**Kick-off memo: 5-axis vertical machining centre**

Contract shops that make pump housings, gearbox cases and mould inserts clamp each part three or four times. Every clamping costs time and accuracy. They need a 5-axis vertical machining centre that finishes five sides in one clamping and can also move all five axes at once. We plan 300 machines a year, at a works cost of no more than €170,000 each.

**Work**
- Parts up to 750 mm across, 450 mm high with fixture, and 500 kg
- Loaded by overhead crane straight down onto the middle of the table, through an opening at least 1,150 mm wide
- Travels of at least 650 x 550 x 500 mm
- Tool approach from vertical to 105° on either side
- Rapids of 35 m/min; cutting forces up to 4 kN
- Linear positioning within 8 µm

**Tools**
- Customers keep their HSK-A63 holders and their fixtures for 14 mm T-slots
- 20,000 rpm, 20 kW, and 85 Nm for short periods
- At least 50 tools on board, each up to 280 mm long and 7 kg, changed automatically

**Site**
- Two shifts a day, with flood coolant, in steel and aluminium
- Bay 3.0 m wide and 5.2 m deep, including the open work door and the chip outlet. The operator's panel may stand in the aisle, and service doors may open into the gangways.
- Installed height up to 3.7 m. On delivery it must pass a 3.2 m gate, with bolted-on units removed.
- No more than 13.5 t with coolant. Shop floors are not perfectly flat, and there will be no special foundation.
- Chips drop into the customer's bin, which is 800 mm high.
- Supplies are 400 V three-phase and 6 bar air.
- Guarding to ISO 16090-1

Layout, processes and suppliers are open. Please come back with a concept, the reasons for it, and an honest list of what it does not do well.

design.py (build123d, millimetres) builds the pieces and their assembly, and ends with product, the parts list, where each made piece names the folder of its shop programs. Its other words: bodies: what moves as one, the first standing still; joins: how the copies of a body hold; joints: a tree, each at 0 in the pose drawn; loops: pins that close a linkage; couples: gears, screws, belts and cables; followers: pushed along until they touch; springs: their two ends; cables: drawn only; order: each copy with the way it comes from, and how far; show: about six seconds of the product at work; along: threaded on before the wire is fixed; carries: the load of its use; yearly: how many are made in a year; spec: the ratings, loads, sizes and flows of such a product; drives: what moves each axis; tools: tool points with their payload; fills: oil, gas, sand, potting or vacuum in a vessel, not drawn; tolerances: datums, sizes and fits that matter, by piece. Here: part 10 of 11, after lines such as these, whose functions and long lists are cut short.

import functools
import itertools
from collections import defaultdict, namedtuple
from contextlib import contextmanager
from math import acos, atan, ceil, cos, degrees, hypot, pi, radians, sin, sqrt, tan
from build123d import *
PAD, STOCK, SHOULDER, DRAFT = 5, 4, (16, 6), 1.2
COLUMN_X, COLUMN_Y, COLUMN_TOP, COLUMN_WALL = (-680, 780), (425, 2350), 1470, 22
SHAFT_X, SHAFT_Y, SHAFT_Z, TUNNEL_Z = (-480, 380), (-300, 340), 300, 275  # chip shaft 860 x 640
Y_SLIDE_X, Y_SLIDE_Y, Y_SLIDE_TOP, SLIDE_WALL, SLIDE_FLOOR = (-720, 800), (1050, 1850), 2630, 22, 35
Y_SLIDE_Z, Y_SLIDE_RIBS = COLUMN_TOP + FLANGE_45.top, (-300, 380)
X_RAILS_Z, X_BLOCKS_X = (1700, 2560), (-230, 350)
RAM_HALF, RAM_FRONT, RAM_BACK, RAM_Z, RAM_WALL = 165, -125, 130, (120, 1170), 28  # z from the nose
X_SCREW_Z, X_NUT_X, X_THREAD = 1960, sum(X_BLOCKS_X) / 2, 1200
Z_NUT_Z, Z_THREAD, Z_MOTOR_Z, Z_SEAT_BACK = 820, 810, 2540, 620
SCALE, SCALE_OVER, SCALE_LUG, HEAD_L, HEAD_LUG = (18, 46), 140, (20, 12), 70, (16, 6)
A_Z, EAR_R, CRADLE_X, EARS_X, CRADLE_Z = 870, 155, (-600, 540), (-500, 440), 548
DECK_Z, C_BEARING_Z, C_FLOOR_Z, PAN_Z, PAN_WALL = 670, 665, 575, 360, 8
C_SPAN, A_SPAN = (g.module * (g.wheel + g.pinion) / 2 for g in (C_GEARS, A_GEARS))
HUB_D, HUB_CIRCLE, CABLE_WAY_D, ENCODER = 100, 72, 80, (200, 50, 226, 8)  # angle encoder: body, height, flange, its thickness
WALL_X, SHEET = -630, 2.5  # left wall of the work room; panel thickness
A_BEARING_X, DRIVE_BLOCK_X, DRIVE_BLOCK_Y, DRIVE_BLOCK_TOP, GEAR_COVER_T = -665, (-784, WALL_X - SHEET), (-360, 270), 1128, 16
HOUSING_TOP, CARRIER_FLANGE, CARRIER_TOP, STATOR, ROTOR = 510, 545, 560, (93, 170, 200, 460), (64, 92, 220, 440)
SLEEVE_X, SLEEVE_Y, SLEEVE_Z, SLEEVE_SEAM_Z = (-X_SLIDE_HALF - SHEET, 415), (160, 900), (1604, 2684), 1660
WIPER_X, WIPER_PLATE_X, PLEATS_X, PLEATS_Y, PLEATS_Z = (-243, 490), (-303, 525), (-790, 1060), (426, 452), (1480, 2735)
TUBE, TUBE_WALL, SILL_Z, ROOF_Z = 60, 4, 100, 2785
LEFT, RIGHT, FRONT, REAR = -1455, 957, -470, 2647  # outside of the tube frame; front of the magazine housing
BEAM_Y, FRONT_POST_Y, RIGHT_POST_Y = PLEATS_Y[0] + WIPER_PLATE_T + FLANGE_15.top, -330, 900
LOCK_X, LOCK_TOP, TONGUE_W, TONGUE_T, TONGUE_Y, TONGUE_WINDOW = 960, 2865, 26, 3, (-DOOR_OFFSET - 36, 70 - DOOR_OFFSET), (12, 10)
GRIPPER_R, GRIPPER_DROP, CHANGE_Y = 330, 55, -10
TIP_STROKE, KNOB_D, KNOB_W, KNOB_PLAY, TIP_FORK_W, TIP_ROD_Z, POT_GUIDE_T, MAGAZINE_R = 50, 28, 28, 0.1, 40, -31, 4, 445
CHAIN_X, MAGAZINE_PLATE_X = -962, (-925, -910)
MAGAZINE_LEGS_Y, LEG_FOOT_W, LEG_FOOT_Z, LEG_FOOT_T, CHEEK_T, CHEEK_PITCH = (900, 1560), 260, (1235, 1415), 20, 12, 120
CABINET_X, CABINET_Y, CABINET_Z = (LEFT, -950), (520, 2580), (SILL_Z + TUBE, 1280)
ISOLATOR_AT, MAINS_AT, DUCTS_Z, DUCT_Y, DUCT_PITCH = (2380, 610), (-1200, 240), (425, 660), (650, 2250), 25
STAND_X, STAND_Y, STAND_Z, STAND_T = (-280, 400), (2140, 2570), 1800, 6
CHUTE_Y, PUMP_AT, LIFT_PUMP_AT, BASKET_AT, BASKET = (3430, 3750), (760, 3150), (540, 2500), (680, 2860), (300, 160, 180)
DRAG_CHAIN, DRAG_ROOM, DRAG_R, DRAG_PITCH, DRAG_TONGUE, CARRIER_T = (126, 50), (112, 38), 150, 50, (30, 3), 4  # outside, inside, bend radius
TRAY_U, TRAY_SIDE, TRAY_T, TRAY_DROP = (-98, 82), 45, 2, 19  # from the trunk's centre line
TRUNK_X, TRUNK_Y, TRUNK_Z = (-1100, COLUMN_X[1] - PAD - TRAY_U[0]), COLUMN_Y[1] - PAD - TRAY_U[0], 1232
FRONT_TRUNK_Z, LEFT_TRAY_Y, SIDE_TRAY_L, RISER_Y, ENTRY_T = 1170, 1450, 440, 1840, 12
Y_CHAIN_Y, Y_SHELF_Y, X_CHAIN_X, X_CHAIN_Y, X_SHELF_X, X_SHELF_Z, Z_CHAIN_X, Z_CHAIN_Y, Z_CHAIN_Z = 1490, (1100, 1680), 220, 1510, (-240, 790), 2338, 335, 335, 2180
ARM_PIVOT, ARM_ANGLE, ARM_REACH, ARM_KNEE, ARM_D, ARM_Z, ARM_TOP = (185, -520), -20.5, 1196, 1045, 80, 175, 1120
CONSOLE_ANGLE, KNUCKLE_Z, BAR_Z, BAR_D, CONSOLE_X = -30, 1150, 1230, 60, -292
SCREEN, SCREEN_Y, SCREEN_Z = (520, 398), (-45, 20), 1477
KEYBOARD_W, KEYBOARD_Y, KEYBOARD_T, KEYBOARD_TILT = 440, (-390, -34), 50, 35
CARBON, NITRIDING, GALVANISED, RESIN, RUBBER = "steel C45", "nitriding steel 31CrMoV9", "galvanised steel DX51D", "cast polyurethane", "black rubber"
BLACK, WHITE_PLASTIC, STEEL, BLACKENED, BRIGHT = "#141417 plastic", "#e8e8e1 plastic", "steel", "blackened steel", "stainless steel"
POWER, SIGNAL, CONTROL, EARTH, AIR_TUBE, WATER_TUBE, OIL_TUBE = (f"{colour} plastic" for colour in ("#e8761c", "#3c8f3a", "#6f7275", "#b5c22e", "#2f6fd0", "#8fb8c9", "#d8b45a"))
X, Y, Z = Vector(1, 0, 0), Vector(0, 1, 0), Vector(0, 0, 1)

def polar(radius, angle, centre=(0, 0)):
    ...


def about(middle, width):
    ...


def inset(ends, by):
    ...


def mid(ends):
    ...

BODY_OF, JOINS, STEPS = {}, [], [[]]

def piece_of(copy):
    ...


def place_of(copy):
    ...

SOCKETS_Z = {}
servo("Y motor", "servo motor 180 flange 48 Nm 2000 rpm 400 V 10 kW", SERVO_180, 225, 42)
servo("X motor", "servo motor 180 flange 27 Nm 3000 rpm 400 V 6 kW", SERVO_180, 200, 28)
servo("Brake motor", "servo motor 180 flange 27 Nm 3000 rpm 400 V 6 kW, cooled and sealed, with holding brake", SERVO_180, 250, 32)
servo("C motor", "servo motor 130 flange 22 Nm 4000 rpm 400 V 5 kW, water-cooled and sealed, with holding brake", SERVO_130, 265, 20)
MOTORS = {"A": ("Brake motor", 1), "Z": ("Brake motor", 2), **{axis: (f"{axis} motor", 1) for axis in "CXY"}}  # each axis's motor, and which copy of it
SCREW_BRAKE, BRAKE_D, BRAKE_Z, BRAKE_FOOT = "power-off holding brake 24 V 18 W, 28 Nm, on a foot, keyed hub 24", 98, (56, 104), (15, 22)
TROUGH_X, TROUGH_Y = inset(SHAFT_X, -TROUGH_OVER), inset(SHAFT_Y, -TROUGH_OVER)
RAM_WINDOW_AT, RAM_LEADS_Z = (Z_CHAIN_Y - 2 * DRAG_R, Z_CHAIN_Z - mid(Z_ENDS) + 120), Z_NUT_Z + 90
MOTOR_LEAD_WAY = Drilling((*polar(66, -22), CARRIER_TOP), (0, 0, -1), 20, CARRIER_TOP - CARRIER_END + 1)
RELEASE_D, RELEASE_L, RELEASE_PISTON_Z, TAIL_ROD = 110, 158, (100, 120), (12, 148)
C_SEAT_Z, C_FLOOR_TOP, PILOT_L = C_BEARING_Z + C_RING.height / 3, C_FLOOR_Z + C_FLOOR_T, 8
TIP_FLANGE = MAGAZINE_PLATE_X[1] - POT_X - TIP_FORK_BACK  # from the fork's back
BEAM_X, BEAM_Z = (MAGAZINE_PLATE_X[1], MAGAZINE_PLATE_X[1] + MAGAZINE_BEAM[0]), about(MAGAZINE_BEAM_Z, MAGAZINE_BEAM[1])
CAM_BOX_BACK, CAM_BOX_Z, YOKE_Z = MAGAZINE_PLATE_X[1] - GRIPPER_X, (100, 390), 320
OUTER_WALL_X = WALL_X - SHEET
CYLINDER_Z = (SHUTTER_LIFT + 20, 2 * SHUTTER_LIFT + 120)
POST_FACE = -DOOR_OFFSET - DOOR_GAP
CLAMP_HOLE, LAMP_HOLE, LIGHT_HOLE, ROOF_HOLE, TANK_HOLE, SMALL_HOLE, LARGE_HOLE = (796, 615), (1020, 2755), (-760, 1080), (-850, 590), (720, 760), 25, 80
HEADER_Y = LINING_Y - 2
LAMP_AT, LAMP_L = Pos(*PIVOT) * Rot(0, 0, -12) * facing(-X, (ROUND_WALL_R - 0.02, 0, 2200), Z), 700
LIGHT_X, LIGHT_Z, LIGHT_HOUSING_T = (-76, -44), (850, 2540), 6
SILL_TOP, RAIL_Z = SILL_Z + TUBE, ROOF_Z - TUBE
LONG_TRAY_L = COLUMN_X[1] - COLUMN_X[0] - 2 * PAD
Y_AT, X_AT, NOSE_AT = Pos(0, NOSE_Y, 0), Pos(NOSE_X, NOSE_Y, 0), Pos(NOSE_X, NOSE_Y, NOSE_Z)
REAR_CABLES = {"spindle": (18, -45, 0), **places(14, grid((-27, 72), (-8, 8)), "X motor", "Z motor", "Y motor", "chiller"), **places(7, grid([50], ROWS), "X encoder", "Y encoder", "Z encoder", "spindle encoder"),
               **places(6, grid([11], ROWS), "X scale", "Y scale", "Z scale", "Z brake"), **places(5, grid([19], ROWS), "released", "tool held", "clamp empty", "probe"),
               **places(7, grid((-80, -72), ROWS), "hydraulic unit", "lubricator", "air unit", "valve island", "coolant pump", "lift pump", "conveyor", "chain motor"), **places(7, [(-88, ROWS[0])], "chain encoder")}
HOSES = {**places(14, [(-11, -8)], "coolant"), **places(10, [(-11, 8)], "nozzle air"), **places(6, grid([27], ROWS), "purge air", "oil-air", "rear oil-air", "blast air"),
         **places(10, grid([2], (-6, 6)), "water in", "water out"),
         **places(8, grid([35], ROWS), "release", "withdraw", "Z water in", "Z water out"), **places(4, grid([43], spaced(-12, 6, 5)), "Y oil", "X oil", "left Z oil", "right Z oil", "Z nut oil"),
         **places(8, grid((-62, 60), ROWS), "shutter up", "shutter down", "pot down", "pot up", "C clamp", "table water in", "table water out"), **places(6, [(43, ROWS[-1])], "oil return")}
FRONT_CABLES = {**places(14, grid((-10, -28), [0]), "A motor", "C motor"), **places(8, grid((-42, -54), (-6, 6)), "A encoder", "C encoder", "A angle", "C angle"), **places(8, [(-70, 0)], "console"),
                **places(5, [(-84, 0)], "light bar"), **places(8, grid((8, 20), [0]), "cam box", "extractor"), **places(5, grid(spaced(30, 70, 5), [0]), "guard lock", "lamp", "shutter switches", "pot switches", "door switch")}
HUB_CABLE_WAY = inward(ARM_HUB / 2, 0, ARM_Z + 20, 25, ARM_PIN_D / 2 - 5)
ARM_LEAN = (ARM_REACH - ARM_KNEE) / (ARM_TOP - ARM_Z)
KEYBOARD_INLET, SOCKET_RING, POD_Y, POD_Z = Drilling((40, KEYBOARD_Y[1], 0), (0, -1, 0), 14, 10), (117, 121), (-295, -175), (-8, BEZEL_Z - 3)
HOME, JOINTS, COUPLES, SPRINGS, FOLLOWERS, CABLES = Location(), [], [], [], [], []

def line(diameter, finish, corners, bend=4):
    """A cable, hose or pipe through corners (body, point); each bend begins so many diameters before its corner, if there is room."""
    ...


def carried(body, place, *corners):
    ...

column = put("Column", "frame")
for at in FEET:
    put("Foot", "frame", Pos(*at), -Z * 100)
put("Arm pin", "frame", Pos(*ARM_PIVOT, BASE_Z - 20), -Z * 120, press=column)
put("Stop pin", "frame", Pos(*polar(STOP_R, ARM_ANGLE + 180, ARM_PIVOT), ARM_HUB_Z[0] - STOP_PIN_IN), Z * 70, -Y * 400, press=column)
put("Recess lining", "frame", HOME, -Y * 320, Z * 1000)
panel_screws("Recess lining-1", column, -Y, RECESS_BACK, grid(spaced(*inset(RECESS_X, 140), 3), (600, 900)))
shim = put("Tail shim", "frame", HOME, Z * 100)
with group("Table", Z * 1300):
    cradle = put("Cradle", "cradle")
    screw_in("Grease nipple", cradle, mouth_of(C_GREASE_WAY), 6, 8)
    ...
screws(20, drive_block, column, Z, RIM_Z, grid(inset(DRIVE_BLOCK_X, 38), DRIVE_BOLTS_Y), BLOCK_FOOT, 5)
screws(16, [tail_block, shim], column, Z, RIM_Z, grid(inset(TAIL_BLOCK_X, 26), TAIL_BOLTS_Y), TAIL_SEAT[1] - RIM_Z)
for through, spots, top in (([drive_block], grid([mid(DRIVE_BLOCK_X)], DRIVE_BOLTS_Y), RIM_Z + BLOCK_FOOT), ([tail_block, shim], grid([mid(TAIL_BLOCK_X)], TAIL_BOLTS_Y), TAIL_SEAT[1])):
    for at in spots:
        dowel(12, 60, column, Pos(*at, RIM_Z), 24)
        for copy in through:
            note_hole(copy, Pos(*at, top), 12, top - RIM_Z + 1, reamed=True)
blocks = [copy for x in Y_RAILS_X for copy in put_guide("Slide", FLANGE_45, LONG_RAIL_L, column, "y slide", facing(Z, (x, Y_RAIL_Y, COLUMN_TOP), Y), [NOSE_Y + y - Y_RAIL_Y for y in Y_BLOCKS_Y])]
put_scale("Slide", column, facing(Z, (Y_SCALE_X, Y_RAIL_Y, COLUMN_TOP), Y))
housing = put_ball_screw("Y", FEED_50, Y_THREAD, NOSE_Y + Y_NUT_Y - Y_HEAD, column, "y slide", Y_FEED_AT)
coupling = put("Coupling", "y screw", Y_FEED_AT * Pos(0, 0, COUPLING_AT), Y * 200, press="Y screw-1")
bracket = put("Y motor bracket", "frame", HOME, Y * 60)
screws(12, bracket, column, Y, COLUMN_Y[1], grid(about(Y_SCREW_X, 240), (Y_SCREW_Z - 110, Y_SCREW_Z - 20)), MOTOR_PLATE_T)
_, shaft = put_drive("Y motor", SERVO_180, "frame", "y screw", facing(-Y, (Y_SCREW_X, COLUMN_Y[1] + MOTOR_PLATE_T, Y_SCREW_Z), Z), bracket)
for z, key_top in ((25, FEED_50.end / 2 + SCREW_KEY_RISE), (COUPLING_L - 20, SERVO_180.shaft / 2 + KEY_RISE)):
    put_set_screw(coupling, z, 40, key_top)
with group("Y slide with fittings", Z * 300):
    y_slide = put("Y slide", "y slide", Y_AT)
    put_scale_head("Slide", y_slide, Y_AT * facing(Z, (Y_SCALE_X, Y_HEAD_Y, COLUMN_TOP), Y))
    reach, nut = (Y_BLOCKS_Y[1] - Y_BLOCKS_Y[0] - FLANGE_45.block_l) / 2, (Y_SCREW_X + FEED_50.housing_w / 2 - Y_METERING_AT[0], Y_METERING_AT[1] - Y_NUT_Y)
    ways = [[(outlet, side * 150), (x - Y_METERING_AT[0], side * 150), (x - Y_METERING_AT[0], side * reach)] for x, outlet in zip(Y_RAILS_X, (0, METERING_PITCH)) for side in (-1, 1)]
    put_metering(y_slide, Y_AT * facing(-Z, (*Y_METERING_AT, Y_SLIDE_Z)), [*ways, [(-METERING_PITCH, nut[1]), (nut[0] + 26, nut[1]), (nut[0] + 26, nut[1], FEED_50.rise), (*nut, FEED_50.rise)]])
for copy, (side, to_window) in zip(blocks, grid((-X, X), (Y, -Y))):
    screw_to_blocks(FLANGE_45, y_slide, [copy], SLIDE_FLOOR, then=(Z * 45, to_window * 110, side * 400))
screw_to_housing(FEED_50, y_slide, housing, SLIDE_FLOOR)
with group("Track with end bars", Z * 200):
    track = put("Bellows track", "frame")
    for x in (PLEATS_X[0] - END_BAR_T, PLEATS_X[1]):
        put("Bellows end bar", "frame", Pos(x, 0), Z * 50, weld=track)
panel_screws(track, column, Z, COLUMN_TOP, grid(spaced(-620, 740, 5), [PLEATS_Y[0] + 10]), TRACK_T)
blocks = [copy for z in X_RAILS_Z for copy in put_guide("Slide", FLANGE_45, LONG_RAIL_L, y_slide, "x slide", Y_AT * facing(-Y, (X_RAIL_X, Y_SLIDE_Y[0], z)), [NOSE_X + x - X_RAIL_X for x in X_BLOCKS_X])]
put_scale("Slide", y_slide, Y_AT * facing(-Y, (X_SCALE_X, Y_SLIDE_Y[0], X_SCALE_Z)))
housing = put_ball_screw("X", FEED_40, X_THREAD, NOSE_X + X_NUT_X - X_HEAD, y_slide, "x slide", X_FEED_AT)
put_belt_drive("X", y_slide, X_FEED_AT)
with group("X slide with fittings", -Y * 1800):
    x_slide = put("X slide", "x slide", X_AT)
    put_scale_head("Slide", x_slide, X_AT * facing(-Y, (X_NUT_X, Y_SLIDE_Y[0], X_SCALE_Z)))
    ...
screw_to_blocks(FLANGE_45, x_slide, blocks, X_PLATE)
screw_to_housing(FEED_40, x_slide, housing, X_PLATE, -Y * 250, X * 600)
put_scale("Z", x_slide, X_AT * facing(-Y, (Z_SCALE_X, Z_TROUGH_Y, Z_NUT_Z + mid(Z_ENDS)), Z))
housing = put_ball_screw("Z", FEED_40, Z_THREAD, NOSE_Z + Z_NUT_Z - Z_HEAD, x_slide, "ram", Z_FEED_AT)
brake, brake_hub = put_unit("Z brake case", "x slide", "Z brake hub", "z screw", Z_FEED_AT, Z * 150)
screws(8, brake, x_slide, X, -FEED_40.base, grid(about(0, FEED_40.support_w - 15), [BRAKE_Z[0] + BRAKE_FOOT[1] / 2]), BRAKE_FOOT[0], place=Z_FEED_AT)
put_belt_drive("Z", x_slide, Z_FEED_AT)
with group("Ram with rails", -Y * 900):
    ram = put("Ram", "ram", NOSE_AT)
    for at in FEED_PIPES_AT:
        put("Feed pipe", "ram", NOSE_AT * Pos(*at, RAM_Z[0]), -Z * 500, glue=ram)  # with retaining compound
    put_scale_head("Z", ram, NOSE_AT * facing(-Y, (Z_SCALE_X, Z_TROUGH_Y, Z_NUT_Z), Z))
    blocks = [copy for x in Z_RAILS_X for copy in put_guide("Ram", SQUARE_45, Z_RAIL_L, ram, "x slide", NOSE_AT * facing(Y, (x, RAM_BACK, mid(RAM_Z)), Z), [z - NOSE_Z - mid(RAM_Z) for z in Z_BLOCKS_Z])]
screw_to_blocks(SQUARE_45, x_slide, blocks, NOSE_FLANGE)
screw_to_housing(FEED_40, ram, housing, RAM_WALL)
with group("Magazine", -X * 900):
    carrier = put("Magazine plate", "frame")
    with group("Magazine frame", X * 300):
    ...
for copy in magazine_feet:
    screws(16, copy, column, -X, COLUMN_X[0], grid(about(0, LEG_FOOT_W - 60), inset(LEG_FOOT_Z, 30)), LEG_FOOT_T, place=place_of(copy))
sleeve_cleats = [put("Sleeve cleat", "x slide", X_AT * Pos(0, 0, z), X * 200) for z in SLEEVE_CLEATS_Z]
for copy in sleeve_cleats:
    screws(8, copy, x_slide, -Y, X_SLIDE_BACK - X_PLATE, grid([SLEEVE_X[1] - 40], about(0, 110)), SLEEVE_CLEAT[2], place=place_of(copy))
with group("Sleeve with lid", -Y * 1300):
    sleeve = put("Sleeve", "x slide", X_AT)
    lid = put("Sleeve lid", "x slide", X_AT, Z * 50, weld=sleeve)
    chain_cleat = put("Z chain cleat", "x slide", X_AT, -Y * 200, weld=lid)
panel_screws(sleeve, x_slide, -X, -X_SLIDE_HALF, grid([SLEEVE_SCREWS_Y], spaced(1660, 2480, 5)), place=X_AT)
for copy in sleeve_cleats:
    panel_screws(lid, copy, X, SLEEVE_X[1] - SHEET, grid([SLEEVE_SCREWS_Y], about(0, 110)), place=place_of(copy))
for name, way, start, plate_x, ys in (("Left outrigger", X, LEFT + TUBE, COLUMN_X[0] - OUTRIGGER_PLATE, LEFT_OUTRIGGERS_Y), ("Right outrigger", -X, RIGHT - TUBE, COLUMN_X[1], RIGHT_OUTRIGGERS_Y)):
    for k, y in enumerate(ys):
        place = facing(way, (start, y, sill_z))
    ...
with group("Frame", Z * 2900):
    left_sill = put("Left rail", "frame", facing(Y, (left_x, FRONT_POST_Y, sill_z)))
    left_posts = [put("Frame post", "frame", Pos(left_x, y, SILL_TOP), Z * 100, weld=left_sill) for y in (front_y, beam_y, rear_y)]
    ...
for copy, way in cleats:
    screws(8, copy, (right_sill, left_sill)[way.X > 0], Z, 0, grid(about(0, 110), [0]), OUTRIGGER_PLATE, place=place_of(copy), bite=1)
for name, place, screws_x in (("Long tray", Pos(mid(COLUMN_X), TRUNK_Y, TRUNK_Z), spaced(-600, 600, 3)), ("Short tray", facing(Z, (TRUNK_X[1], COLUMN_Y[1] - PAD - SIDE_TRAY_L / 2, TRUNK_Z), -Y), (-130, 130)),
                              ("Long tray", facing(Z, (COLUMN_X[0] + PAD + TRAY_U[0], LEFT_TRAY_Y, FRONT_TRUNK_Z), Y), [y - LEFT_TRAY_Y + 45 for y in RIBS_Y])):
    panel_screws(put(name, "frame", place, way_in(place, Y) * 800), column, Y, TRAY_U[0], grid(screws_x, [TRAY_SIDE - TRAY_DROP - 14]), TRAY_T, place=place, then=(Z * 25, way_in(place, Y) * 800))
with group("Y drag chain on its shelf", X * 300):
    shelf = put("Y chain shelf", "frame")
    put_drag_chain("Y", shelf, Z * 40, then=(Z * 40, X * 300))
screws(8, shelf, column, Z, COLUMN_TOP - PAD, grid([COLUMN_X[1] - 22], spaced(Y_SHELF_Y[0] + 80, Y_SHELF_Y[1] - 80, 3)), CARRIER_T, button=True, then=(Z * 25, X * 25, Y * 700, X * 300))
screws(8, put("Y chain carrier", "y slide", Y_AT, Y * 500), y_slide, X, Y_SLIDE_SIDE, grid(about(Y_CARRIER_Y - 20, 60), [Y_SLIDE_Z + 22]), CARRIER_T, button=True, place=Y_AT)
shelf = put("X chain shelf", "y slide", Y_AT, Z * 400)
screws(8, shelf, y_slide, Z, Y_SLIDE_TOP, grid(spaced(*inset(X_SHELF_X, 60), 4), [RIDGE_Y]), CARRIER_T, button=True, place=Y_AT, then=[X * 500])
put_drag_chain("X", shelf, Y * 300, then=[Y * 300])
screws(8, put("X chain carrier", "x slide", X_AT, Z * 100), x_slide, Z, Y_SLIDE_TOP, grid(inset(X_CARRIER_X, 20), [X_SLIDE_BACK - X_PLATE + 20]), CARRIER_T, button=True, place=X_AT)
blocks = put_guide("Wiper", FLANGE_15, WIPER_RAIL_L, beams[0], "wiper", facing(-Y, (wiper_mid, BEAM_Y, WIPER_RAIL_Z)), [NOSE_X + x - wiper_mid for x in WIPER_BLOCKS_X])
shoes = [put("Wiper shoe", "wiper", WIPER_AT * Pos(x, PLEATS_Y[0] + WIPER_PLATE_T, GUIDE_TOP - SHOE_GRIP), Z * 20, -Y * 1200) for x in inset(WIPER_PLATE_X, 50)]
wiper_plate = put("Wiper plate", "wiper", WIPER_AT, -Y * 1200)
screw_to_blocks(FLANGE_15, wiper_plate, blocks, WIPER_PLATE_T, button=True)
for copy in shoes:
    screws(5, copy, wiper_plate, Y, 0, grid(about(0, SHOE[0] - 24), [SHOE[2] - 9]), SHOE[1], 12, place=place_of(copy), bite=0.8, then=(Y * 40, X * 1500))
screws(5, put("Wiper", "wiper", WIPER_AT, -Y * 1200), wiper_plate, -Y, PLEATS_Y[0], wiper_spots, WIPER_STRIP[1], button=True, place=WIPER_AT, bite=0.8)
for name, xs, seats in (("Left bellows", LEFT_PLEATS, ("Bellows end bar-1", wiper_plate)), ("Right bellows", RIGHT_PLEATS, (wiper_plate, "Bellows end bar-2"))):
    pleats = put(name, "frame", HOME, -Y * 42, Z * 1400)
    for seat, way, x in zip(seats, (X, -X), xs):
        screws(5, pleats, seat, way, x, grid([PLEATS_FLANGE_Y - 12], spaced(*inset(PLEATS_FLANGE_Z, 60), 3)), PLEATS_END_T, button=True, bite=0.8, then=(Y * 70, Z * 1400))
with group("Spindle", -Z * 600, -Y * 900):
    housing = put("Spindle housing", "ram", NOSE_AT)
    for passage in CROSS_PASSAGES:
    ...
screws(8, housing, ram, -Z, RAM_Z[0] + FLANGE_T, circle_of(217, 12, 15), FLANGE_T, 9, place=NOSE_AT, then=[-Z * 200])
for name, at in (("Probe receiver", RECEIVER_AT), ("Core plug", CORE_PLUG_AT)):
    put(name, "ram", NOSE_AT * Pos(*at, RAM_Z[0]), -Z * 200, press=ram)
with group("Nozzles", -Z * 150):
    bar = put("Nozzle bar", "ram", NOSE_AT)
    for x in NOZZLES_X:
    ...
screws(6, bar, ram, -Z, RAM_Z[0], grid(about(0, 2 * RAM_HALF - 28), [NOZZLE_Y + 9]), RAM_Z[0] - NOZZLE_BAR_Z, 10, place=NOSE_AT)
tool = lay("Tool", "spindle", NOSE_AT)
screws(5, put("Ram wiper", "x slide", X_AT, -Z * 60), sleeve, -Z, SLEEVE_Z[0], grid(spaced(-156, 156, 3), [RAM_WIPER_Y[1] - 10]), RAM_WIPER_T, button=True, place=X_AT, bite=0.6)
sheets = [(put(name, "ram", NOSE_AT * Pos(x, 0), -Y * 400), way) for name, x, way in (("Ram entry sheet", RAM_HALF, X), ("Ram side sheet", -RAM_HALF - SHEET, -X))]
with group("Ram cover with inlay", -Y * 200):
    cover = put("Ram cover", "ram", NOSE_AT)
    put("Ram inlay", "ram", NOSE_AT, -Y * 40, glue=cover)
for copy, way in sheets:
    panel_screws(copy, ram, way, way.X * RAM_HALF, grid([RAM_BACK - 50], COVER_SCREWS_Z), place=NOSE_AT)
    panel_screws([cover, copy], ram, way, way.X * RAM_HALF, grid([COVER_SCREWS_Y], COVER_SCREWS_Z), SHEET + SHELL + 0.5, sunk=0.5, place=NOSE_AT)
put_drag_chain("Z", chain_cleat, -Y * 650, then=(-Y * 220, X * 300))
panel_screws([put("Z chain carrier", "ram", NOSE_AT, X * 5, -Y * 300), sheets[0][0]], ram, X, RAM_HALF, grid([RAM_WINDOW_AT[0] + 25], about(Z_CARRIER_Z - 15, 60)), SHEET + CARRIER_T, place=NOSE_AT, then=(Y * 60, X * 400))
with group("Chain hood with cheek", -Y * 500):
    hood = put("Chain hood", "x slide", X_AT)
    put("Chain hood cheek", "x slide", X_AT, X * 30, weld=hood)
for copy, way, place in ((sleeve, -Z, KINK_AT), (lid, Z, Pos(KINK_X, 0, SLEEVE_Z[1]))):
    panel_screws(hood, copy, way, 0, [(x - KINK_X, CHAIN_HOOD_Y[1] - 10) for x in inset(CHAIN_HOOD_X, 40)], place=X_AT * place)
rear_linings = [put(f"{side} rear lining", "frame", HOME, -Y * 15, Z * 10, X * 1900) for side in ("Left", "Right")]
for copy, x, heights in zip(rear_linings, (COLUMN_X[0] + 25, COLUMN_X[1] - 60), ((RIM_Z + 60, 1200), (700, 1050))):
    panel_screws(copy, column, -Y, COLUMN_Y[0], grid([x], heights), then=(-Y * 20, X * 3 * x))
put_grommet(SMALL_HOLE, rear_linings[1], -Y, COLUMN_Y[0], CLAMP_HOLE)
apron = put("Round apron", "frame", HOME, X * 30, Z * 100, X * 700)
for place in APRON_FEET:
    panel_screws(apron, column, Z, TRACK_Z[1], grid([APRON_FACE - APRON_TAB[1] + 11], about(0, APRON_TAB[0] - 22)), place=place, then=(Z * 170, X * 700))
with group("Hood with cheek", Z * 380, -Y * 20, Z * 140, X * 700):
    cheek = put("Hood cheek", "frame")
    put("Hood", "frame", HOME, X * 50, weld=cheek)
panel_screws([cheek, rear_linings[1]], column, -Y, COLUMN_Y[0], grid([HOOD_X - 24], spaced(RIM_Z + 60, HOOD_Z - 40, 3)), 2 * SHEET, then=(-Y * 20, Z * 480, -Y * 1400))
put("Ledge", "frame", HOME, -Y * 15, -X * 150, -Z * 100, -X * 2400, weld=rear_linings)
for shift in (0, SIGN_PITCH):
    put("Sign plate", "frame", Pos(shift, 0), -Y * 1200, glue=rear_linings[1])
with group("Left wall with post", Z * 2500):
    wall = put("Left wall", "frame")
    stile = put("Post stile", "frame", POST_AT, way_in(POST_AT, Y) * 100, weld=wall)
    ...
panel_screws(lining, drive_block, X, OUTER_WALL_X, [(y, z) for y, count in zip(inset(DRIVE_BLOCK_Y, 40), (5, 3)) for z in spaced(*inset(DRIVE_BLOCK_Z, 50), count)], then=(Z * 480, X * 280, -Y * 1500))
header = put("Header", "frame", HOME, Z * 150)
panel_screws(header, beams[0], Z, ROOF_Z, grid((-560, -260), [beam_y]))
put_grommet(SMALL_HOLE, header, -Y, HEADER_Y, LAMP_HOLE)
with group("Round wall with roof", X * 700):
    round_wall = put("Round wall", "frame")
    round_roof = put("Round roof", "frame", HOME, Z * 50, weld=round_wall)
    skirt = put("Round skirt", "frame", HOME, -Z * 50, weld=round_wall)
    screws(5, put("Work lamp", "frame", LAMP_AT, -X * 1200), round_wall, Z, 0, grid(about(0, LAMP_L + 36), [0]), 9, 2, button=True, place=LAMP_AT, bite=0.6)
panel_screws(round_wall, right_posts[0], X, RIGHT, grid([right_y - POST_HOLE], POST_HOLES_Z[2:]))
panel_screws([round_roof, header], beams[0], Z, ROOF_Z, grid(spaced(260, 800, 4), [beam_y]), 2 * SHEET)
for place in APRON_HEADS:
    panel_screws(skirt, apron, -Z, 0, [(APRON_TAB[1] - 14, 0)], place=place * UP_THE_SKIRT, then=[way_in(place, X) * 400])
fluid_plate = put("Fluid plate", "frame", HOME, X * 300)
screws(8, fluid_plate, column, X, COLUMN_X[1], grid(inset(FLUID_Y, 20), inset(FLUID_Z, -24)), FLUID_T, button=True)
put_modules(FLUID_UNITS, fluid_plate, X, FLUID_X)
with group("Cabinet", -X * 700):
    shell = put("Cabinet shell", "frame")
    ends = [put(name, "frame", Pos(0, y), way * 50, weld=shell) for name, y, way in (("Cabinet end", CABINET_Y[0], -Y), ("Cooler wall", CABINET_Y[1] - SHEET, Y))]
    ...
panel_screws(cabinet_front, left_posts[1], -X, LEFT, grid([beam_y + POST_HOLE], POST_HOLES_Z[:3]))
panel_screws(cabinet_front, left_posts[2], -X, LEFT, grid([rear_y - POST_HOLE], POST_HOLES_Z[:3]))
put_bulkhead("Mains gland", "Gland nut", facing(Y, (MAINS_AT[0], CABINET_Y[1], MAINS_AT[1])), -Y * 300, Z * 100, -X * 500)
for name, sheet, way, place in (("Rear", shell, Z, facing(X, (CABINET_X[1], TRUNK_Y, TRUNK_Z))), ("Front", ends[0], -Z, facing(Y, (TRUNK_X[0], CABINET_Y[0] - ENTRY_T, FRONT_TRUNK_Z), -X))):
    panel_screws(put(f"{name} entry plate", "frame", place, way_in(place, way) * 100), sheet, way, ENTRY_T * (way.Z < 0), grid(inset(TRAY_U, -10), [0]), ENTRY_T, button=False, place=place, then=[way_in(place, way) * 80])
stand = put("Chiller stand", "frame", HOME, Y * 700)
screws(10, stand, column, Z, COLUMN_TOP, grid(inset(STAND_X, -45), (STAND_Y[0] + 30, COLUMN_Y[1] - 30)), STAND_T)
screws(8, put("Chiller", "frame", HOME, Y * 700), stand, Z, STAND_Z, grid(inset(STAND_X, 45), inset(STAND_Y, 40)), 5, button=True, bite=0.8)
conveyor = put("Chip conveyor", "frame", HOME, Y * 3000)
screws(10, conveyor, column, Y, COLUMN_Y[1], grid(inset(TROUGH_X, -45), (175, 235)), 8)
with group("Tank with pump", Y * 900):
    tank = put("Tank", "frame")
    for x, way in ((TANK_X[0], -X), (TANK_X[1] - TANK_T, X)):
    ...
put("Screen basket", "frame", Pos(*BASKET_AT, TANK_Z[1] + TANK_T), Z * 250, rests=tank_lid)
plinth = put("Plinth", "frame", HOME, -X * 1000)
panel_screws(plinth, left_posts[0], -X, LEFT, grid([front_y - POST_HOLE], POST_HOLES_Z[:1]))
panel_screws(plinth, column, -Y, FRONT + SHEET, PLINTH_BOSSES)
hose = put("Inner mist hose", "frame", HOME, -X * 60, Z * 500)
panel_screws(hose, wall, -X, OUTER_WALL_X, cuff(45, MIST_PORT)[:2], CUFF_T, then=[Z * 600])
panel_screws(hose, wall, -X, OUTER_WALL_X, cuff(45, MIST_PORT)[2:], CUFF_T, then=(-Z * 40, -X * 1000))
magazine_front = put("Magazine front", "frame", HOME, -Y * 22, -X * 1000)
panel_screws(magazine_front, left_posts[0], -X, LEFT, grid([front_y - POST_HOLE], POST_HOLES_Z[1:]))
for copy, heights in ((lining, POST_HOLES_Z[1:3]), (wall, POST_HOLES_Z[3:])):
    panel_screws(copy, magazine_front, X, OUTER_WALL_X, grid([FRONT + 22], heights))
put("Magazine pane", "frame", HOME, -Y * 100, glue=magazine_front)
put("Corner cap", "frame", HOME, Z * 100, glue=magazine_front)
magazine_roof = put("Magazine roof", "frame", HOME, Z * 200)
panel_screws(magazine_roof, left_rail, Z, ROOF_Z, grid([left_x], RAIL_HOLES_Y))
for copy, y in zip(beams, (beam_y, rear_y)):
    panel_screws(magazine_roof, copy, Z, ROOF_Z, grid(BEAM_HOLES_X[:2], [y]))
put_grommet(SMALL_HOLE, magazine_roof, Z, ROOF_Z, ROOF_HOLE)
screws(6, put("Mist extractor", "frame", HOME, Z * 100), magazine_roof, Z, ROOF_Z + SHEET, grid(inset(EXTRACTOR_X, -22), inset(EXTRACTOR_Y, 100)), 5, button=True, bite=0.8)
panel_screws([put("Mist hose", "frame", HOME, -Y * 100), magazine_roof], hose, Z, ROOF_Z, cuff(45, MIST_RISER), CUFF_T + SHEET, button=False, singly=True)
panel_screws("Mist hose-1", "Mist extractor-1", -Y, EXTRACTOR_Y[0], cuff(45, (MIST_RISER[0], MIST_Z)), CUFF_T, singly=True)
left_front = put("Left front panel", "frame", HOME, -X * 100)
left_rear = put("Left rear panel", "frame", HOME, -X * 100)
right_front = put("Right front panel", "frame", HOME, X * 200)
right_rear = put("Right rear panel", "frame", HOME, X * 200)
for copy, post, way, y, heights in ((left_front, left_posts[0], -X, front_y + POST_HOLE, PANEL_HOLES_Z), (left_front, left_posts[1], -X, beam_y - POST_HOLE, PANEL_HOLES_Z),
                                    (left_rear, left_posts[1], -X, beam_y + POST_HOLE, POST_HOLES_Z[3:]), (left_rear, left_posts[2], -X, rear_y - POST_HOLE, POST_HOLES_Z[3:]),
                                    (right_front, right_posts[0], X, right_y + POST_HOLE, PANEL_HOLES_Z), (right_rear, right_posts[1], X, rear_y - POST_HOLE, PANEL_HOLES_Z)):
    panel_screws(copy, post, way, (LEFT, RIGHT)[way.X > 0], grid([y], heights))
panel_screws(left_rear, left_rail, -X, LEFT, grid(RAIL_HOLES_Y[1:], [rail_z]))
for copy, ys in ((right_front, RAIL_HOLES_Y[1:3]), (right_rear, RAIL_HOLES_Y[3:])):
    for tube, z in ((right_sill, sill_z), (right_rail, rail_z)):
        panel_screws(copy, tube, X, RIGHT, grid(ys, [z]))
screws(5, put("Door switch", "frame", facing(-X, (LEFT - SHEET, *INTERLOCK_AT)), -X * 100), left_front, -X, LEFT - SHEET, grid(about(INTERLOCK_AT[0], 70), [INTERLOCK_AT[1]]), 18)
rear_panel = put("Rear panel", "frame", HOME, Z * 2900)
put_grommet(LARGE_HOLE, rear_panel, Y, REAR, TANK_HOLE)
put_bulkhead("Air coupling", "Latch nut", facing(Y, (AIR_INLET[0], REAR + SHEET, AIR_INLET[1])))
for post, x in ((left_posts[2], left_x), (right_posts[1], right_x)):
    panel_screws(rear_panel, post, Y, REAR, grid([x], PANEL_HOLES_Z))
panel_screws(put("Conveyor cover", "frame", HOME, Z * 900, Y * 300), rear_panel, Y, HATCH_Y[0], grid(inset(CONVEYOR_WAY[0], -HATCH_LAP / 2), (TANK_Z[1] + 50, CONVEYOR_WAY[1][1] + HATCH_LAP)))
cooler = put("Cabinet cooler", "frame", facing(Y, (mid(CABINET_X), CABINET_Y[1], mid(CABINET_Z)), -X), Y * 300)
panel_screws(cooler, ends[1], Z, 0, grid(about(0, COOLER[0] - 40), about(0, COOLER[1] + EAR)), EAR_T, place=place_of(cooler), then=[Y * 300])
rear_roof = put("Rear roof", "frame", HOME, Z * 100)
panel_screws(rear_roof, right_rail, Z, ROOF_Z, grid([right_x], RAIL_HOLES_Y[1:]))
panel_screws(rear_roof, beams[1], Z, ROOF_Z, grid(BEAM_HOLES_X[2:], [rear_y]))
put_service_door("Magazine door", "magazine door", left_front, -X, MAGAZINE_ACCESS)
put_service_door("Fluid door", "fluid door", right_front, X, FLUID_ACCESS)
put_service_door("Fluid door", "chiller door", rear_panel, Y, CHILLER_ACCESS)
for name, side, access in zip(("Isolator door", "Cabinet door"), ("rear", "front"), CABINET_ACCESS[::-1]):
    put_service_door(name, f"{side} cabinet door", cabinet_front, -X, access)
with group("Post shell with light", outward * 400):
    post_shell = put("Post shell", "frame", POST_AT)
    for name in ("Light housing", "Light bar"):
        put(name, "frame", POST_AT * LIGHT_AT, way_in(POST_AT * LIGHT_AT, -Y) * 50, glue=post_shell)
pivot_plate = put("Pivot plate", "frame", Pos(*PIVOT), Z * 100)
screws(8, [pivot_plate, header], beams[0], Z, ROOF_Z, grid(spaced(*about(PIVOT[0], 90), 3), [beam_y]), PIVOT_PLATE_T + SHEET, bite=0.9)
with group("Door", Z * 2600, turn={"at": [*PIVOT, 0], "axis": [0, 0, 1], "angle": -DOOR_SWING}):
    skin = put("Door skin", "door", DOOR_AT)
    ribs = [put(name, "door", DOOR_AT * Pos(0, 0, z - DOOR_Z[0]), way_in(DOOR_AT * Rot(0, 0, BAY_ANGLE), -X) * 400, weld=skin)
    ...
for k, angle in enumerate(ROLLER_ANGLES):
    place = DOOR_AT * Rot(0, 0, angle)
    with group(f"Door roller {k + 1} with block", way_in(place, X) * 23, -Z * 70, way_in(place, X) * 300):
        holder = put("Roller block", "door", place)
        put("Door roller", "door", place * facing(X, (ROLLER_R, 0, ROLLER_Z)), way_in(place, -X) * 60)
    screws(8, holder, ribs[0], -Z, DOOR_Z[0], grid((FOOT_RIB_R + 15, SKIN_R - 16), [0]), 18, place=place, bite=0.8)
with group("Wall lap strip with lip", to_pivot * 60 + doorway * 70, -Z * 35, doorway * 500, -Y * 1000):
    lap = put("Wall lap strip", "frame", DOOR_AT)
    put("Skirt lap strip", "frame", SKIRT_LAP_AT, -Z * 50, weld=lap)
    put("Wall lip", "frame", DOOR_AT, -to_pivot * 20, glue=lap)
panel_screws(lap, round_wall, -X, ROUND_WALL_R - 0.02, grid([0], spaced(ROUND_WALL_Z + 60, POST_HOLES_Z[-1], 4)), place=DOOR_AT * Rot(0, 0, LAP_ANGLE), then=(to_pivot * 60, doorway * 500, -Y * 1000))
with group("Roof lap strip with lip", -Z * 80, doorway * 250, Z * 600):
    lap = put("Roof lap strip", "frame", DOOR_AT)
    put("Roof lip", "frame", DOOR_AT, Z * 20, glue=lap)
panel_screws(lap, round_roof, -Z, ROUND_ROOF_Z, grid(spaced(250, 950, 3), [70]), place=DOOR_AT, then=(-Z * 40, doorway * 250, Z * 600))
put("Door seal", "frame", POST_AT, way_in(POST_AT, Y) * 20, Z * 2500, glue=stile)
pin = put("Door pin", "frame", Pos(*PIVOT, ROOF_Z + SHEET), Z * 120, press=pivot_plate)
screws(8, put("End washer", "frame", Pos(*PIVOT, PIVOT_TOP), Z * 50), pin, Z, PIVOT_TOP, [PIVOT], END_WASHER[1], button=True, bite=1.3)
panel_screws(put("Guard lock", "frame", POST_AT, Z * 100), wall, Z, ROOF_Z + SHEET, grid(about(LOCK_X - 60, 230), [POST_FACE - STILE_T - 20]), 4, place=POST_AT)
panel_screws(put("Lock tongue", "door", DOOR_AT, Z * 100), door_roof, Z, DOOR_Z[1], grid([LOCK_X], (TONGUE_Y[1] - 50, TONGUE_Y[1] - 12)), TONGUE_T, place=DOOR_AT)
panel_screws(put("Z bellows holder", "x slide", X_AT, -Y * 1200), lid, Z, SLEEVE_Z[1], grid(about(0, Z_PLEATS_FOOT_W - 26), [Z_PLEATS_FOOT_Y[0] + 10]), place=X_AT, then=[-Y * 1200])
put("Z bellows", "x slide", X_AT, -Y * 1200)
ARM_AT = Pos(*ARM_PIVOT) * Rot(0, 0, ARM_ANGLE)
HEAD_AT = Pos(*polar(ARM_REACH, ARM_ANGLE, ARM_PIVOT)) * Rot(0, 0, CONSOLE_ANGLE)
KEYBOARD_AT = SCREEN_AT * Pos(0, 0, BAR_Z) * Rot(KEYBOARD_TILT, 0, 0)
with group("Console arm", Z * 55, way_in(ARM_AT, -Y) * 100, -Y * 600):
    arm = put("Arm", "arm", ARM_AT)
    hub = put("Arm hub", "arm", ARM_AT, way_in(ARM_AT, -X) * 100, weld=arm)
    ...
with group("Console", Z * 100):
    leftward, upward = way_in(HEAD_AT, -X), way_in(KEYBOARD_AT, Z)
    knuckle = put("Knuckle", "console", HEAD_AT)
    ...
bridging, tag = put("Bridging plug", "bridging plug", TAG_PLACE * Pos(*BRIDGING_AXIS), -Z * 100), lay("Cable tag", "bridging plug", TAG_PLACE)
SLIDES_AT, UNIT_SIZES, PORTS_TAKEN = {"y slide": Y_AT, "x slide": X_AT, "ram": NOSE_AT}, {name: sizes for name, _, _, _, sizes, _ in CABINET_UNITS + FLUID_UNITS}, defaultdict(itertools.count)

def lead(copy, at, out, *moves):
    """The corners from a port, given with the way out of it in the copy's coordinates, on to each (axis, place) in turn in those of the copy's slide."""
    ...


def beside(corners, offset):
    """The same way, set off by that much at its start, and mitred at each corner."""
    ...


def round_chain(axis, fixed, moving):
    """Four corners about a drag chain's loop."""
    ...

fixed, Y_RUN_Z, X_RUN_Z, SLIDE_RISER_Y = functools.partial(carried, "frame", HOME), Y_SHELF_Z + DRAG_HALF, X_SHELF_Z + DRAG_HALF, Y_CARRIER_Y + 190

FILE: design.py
LEFT_TRUNK_X, WAY_UP_X, WAY_BACK_X, FRONT_TRUNK_Y, OVER_TRAY = COLUMN_X[0] + PAD + TRAY_U[0], BEAM_X[1] + 20, MAGAZINE_PLATE_X[1] + 20, CABINET_Y[0] - 80, TRUNK_Z + 85

TRUNK = {
    "cabinet": fixed((TRUNK_X[0], CABINET_Y[0], TRUNK_Z)),
    "rear": fixed((TRUNK_X[0], TRUNK_Y, TRUNK_Z), (TRUNK_X[1], TRUNK_Y, TRUNK_Z)),
    "riser": fixed((TRUNK_X[1], RISER_Y, TRUNK_Z), (TRUNK_X[1], RISER_Y, Y_RUN_Z)) + round_chain("Y", "frame", "y slide"),
    "y slide": carried("y slide", Y_AT, (TRUNK_X[1], SLIDE_RISER_Y, Y_RUN_Z + 2 * DRAG_R), (TRUNK_X[1], SLIDE_RISER_Y, X_RUN_Z), (TRUNK_X[1], X_CHAIN_Y, X_RUN_Z)) + round_chain("X", "y slide", "x slide"),
    "x slide": carried("x slide", X_AT, *[(Z_CHAIN_X, y, X_RUN_Z + 2 * DRAG_R) for y in (X_CHAIN_Y, Z_CHAIN_Y)]) + round_chain("Z", "x slide", "ram"),
    "ram": carried("ram", NOSE_AT, (Z_CHAIN_X, *RAM_WINDOW_AT), (0, *RAM_WINDOW_AT), (0, RAM_WINDOW_AT[0], RAM_LEADS_Z - 20)),
}
LEFT_TRUNK = {"left": fixed(*[(LEFT_TRUNK_X, y, FRONT_TRUNK_Z) for y in about(LEFT_TRAY_Y, LONG_TRAY_L + 140)], (LEFT_TRUNK_X, COLUMN_Y[1] - 30, TRUNK_Z)),
              "rear": fixed((LEFT_TRUNK_X, TRUNK_Y, TRUNK_Z)) + TRUNK["rear"][1:], "riser": TRUNK["riser"]}
DOWN_TRUNK = {"cabinet": fixed((TRUNK_X[0], CABINET_Y[1], FRONT_TRUNK_Z)), "drop": fixed(*[(TRUNK_X[0], FRONT_TRUNK_Y, z) for z in (FRONT_TRUNK_Z, 0)])}
UP_TRUNK = {"cabinet": DOWN_TRUNK["cabinet"] + DOWN_TRUNK["drop"][:1] + fixed((TRUNK_X[0], FRONT_TRUNK_Y, OVER_TRAY), *[(x, CABINET_Y[0] + 40, OVER_TRAY) for x in (TRUNK_X[0], WAY_UP_X)]),
            "rise": fixed(*[(WAY_UP_X, CABINET_Y[0] + 40, z) for z in (LEG_FOOT_Z[1] + 25, ROOF_Z)])}


def wire(name, finish, source, joins, leaves, sink, trunk=TRUNK):
    """A line from its source into a trunk, in its own place along that, and out to what it serves. Without a leg to join or leave at, it takes the trunk's end."""
    (diameter, u, v), starts = (REAR_CABLES | FRONT_CABLES | HOSES)[name], dict(zip(trunk, itertools.accumulate(map(len, trunk.values()), initial=0)))
    lane = beside([corner for leg in trunk.values() for corner in leg], Vector(-u, 0, v))[starts.get(joins):starts[leaves] + 2 if leaves else None]
    for leg, end, other, (_, port) in ((joins, 0, 1, source[-1]), (leaves, -1, -2, sink[-1])):
        if leg:
            (body, at), along = lane[end], (lane[end][1] - lane[other][1]).normalized()
            lane[end] = body, at + along * along.dot(port - at)
    line(diameter, finish, source + lane + sink[::-1], 10 if name in HOSES else min(10, 70 / diameter) if sink[0][0] in SLIDES_AT else 4)


def from_cabinet(copy):
    """From the next free terminal on a unit's face, up in front of the drives."""
    (width, _, depth, ways), (column, row) = UNIT_SIZES[piece_of(copy)], divmod(next(PORTS_TAKEN[copy]), 3)
    return lead(copy, (width * (0.5 - (column + 0.5) / ways), 12 * (row - 1), depth), Z * (380 - 20 * row - depth), (Z, FRONT_TRUNK_Z - 30))


def from_panel(name):
    """From the next free port on the rear side of a unit of the fluid panel, near its face."""
    (width, _, depth, _), (row, column) = UNIT_SIZES[name], divmod(next(PORTS_TAKEN[name]), 2)
    return lead(f"{name}-1", (width / 2, 14 * row - 35, depth - 22 - 14 * column), X * 20, (Y, RISER_Y - 90))


def from_chiller():
    return lead("Chiller-1", (STAND_X[1] - 70, TRUNK_Y - 60 + 20 * next(PORTS_TAKEN["Chiller"]), STAND_Z + 100), X * 180, (Z, OVER_TRAY + 60))


def from_tank(copy, at, out, place):
    """In through the rear panel's grommet, so far off its middle, and up over the tray."""
    return lead(copy, at, out, (X, TANK_HOLE[0] + place), (Z, TANK_HOLE[1] + 9), (Y, REAR - 90), (Z, OVER_TRAY), (Y, TRUNK_Y))


def socket(axis, signal, out, *moves):
    """A servo's power or signal plug, which points along the motor or across it."""
    motor, number = MOTORS[axis]
    return lead(f"{motor} case-{number}", Vector(22 if signal else -22, 0, SOCKETS_Z[motor]) + out.normalized() * (10 if out.Z else 13), out, *moves)


def through_journal(u, v, corners):
    """From a lead in the cradle's pan up the left ear, and out through the encoder sleeve, where the lines twist with the tilt."""
    ear, out = CRADLE_X[0] + 68, DRIVE_BLOCK_X[0] - 170
    way = carried("cradle", HOME, (ear + 140, 0, DECK_Z - 28), (ear + 60, 0, DECK_Z - 28), (ear, 0, DECK_Z + 32), (ear, 0, A_Z - 100), (ear, 0, A_Z)) + fixed((out, 0, A_Z), (out, DRIVE_BLOCK_Y[1], A_Z))
    return corners + beside(way, Vector(0, u, v))


def ducted(diameter, finish, duct, *ends):
    """Between two units of the cabinet through a wiring duct; each end is a copy, and how many slots off its middle the line leaves."""
    corners = []
    for copy, slots_off in ends:
        (x, y, z), height = place_of(copy).position, UNIT_SIZES[piece_of(copy)][1]
        y, edge = DUCT_PITCH * (round(y / DUCT_PITCH) + slots_off), z + height / 2 * (1 if DUCTS_Z[duct] > z else -1)
        corners.append(fixed((x - 18 - diameter, y, edge), (x - 18 - diameter, y, DUCTS_Z[duct])))
    line(diameter, finish, corners[0] + corners[1][::-1], 1.2)


# 400 V three-phase, 100 A: from the gland over the inlet terminals and the isolator to the breakers, and from these to the supply module, the 24 V supply and the contactors
line(28, CONTROL, lead("Mains gland-1", (0, 0, 42), -Z * 120, (Y, ISOLATOR_AT[0])) + lead("Mains inlet-1", (15, 0, 75), Z * 70)[::-1], 3)
for x in (-30, 0, 30):
    line(12, BLACK, lead("Mains inlet-1", (x, 40, 40), Y * 40) + lead("Isolator-1", (x, -80, 40), -Y * 40)[::-1])
ducted(14, CONTROL, 0, ("Isolator-1", -1), ("Breaker row-1", 9))
for diameter, copy, slots_off in ((14, "Supply module-1", -9), (10, "Contactor row-1", -7)):
    ducted(diameter, CONTROL, 1, ("Breaker row-1", slots_off), (copy, 2))
ducted(7, CONTROL, 1, ("Breaker row-1", -3), ("Power supply-1", -2))
ducted(14, CONTROL, 0, ("Contactor row-1", 6), ("Terminal row-1", -6))

# Earth: from the inlet to the terminals' bar, and on to the cabinet and both its doors; the machine is earthed through the motors' cables
line(10, EARTH, lead("Mains inlet-1", (45, -40, 30), -Y * 45) + lead("Terminal row-2", (-380, -30, 30), -Y * 55)[::-1], 3)
for copy, x in zip(earth_studs, (380, -380, 340)):
    line(6, EARTH, lead("Terminal row-2", (x, 0, 55), Z * (30 if BODY_OF[copy] == "frame" else 380)) + lead(copy, (0, 0, 15), Z * 60)[::-1])

# 600 V link, 60 A, and the control's bus: from module to module. The stop buttons, the guard lock and the door switch reach the safety relay, which drops the contactors and the drives' torque
modules = ["Supply module-1", "Spindle drive-1", *[f"Axis drive-{k + 1}" for k in range(6)], "Controller-1"]
for diameter, finish, z, row in ((12, POWER, 150, modules[:-1]), (6, SIGNAL, -150, modules)):
    for pair in zip(row, row[1:]):
        first, second = (lead(copy, (side * (UNIT_SIZES[piece_of(copy)][0] / 2 - 28), z, UNIT_SIZES[piece_of(copy)][2] - 12), Z * 80) for copy, side in zip(pair, (-1, 1)))
        line(diameter, finish, first + second[::-1])

# 24 V, 40 A: from the supply to the control, the input and output modules and their terminals
line(7, CONTROL, lead("Power supply-1", (75, 0, 60), X * 75))
ducted(7, CONTROL, 1, ("Controller-1", 1), ("Input module-1", -6))
ducted(7, CONTROL, 0, ("Input module-1", 3), ("Terminal row-2", 6))

# Drives: spindle 85 A, axes 30 A each; the motor cables of Z, A, C and the chain also carry 24 V for their brakes
DRIVE_OF, ABOVE_SPINDLE, X_WINDOW = {axis: f"Axis drive-{k + 1}" for k, axis in enumerate([*"ACXYZ", "chain"])}, (Z, CARRIER_TOP + RELEASE_L + 60), (720, 2320)
IN_PAN = ((X, -C_SPAN - 62), (Z, C_FLOOR_TOP + 25))
wire("spindle", POWER, from_cabinet("Spindle drive-1"), "cabinet", None, lead("Stator-1", (*MOTOR_LEAD_WAY.at[:2], STATOR[3]), Z * 200, ABOVE_SPINDLE))
wire("spindle encoder", SIGNAL, from_cabinet("Spindle drive-1"), "cabinet", None, lead("Encoder head-1", (0, 0, 16), Z * 24, ABOVE_SPINDLE))

for signal, (what, finish) in enumerate((("motor", POWER), ("encoder", SIGNAL))):
    sinks = {"X": ("y slide", socket("X", signal, -Z * 60, (Z, X_SCREW_Z + 130 + 30 * signal), (Y, SLIDE_RISER_Y))),
             "Y": ("rear", socket("Y", signal, Y * (120 + 20 * signal), (Z, OVER_TRAY), (Y, TRUNK_Y))),
             "Z": ("x slide", socket("Z", signal, -Z * (120 + 20 * signal), (Y, X_WINDOW[0] + 20 * signal), (Z, X_WINDOW[1]), (X, Z_CHAIN_X))),
             "chain": ("rear", lead("Chain motor case-1", (about(-80, 44)[signal], 350, -105), Y * 90, (Y, COLUMN_Y[1] - 100 - 20 * signal))),
             "A": ("drop", socket("A", signal, -Z * (75 - 20 * signal), (Y, DRIVE_BLOCK_Y[1])), DOWN_TRUNK),
             "C": ("drop", through_journal(14, 22 * signal - 11, socket("C", signal, X * (70 if signal else -70), *IN_PAN)), DOWN_TRUNK)}
    for axis, sink in sinks.items():
        wire(f"{axis} {what}", finish, from_cabinet(DRIVE_OF[axis]), "cabinet", *sink)

# Scales and angle encoders, 5 V from their drives
ROUND_X_PLATE, ROUND_Y_TAIL = ((X, X_BLOCKS_X[1] + 95), (Y, SLEEVE_Y[1] + 20), (X, Z_CHAIN_X)), ((Y, Y_SLIDE_Y[1] + 50), (Z, Y_SLIDE_Z + 110), (X, TRUNK_X[1]))
wire("X scale", SIGNAL, from_cabinet(DRIVE_OF["X"]), "cabinet", "x slide", lead("Slide scale head-2", (0, -SCALE[0] / 2, 53), -Y * 30, *ROUND_X_PLATE))
wire("Y scale", SIGNAL, from_cabinet(DRIVE_OF["Y"]), "cabinet", "y slide", lead("Slide scale head-1", (0, -SCALE[0] / 2, 53), -Y * 40, *ROUND_Y_TAIL))
wire("Z brake", CONTROL, from_cabinet(DRIVE_OF["Z"]), "cabinet", "x slide", lead("Z brake case-1", (0, BRAKE_D / 2, mid(BRAKE_Z) + 12), Y * 180, (Y, Z_CHAIN_Y + 200), (X, Z_CHAIN_X)))
wire("Z scale", SIGNAL, from_cabinet(DRIVE_OF["Z"]), "cabinet", None, lead("Z scale head-1", (HEAD_L / 2, 0, 100), X * (RAM_LEADS_Z - Z_NUT_Z - HEAD_L / 2), (Y, 40)))
wire("A angle", SIGNAL, from_cabinet(DRIVE_OF["A"]), "cabinet", "drop", lead("Angle encoder case-2", (ENCODER[0] / 2, 0, 30), X * 170), DOWN_TRUNK)
wire("C angle", SIGNAL, from_cabinet(DRIVE_OF["C"]), "cabinet", "drop", through_journal(0, 11, lead("Angle encoder case-1", (*polar(ENCODER[2] / 2, 125), 5), Vector(polar(30, 125)), IN_PAN[0])), DOWN_TRUNK)

# 400 V from the contactors, over the terminals: chiller 5 A, hydraulic unit and coolant pump 3 A, cabinet cooler 4 A, the others 2 A
mains = functools.partial(from_cabinet, "Terminal row-1")
wire("chiller", CONTROL, mains(), "cabinet", "rear", from_chiller())
wire("hydraulic unit", CONTROL, mains(), "cabinet", "riser", from_panel("Hydraulic unit"))
wire("coolant pump", CONTROL, mains(), "cabinet", "rear", from_tank("Coolant pump-1", (90, -40, 235), -Y * 100, 20))
wire("conveyor", CONTROL, mains(), "cabinet", "rear", from_tank("Chip conveyor-1", (TROUGH_X[1] + 132.5, mid(CHUTE_Y), 860), X * 40, -20))
wire("lift pump", CONTROL, mains(), "cabinet", "rear", lead("Chip conveyor-1", (*LIFT_PUMP_AT, 460), Z * 100, (Y, REAR - 70), (Z, OVER_TRAY), (Y, TRUNK_Y)))
wire("cam box", CONTROL, mains(), "cabinet", "rise", lead("Cam box case-1", (-80, 70, CAM_BOX_Z[1] + 190), Y * 100), UP_TRUNK)
wire("extractor", CONTROL, mains(), "cabinet", "rise", lead("Mist extractor-1", (ROOF_HOLE[0] - 4, ROOF_HOLE[1], ROOF_Z + SHEET + 30), -Z * 140), UP_TRUNK)
line(8, CONTROL, lead("Terminal row-1", (-380, 0, 55), Z * 260, (Y, CABINET_Y[1] - 100), (Z, mid(CABINET_Z) - 230), (Y, CABINET_Y[1])))

# 24 V inputs and outputs, 2 A at most each
inputs = functools.partial(from_cabinet, "Input module-1")
for k, name in enumerate(("released", "tool held", "clamp empty")):
    wire(name, CONTROL, inputs(), "cabinet", None, lead(f"Clamp switch-{k + 1}", (0, 0, 16), Z * 14, ABOVE_SPINDLE))
wire("probe", CONTROL, inputs(), "cabinet", None, lead("Probe receiver-1", (0, 0, 25), Z * 100, (Y, RAM_FRONT + 45), ABOVE_SPINDLE))
for name in ("Lubricator", "Air unit", "Valve island"):
    wire(name.lower(), CONTROL, inputs(), "cabinet", "riser", from_panel(name))
PAST_CAM_BOX, SHUTTER_PORTS, TIPPER_PORTS = ((Y, CHANGE_Y + 300), (X, WAY_UP_X - 13)), inset(CYLINDER_Z, 35), (TIP_FLANGE + 20, TIP_FLANGE + TIP_STROKE + 42)
for name, sink in (("shutter switches", lead("Shutter cylinder-1", (-22.5, 0, mid(CYLINDER_Z)), -X * 30, *PAST_CAM_BOX, (Y, PLEATS_Y[1] + 70))),
                   ("pot switches", lead("Tipping cylinder-1", (26, -15, mid(TIPPER_PORTS)), X * 300)),
                   ("door switch", lead("Door switch-1", (0, 0, 0), -Z * 80, (Z, RAIL_Z - 60), (Y, ROOF_HOLE[1] + 40))),
                   ("guard lock", lead("Guard lock-1", (LOCK_X - 155, POST_FACE - 26, ROOF_Z + 20), -X * 80, (X, OUTER_WALL_X - 70), (Y, ROOF_HOLE[1]), (X, ROOF_HOLE[0] + 4), (Z, RAIL_Z - 20))),
                   ("lamp", lead("Work lamp-1", (LAMP_L / 2, 0, 32), X * 60, (Z, LAMP_HOLE[1]), (Y, HEADER_Y - 100), (X, LAMP_HOLE[0]), (Y, BEAM_Y + 45), (Z, RAIL_Z - 8), (X, WAY_UP_X)))):
    wire(name, CONTROL, inputs(), "cabinet", "rise", sink, UP_TRUNK)
wire("light bar", CONTROL, inputs(), "cabinet", "drop", lead("Light bar-1", (mid(LIGHT_X), 0, LIGHT_HOLE[1]), Y * 90, (X, LIGHT_HOLE[0]), (Y, FRONT + 60), (X, WAY_BACK_X), (Y, DRIVE_BLOCK_Y[1])), DOWN_TRUNK)

# Console, 24 V and bus in one cable: under the base, and through both hollow pins, the arm and the bar to the display; from there to the keyboard with its stop button, and to the handwheel's plug
display_port, keyboard_port = (CONSOLE_X, 0, SCREEN_Z - SCREEN[1] / 2 + 23.4), KEYBOARD_INLET.at[0]
in_arm = [(ARM_REACH, 0, ARM_TOP - 50), *[(ARM_KNEE + ARM_LEAN * up - back, 0, ARM_Z + up) for up, back in ((60, 0), (0, 60))], *[(x, 0, HUB_CABLE_WAY.at[2]) for x in (50, 0)]]
wire("console", RUBBER, from_cabinet("Controller-1"), "cabinet", "drop", carried("console", HEAD_AT, display_port, (CONSOLE_X, 0, BAR_Z - 7), (CONSOLE_X + 60, 9.5, BAR_Z), (-100, 9.5, BAR_Z), (0, 0, BAR_Z)) + carried("arm", ARM_AT, *in_arm)
     + lead("Arm pin-1", (0, 0, 30), -Z * 55, (Y, SHAFT_Y[0] - 40), (X, SHAFT_X[0] - 60), (Y, DRIVE_BLOCK_Y[1]), (X, TRUNK_X[0])), DOWN_TRUNK)
line(4, RUBBER, carried("console", HEAD_AT * Pos(0, -4), display_port, (CONSOLE_X, 0, BAR_Z)) + carried("console", KEYBOARD_AT, (keyboard_port, 0, 0), (keyboard_port, KEYBOARD_Y[1] - 10, 0)))
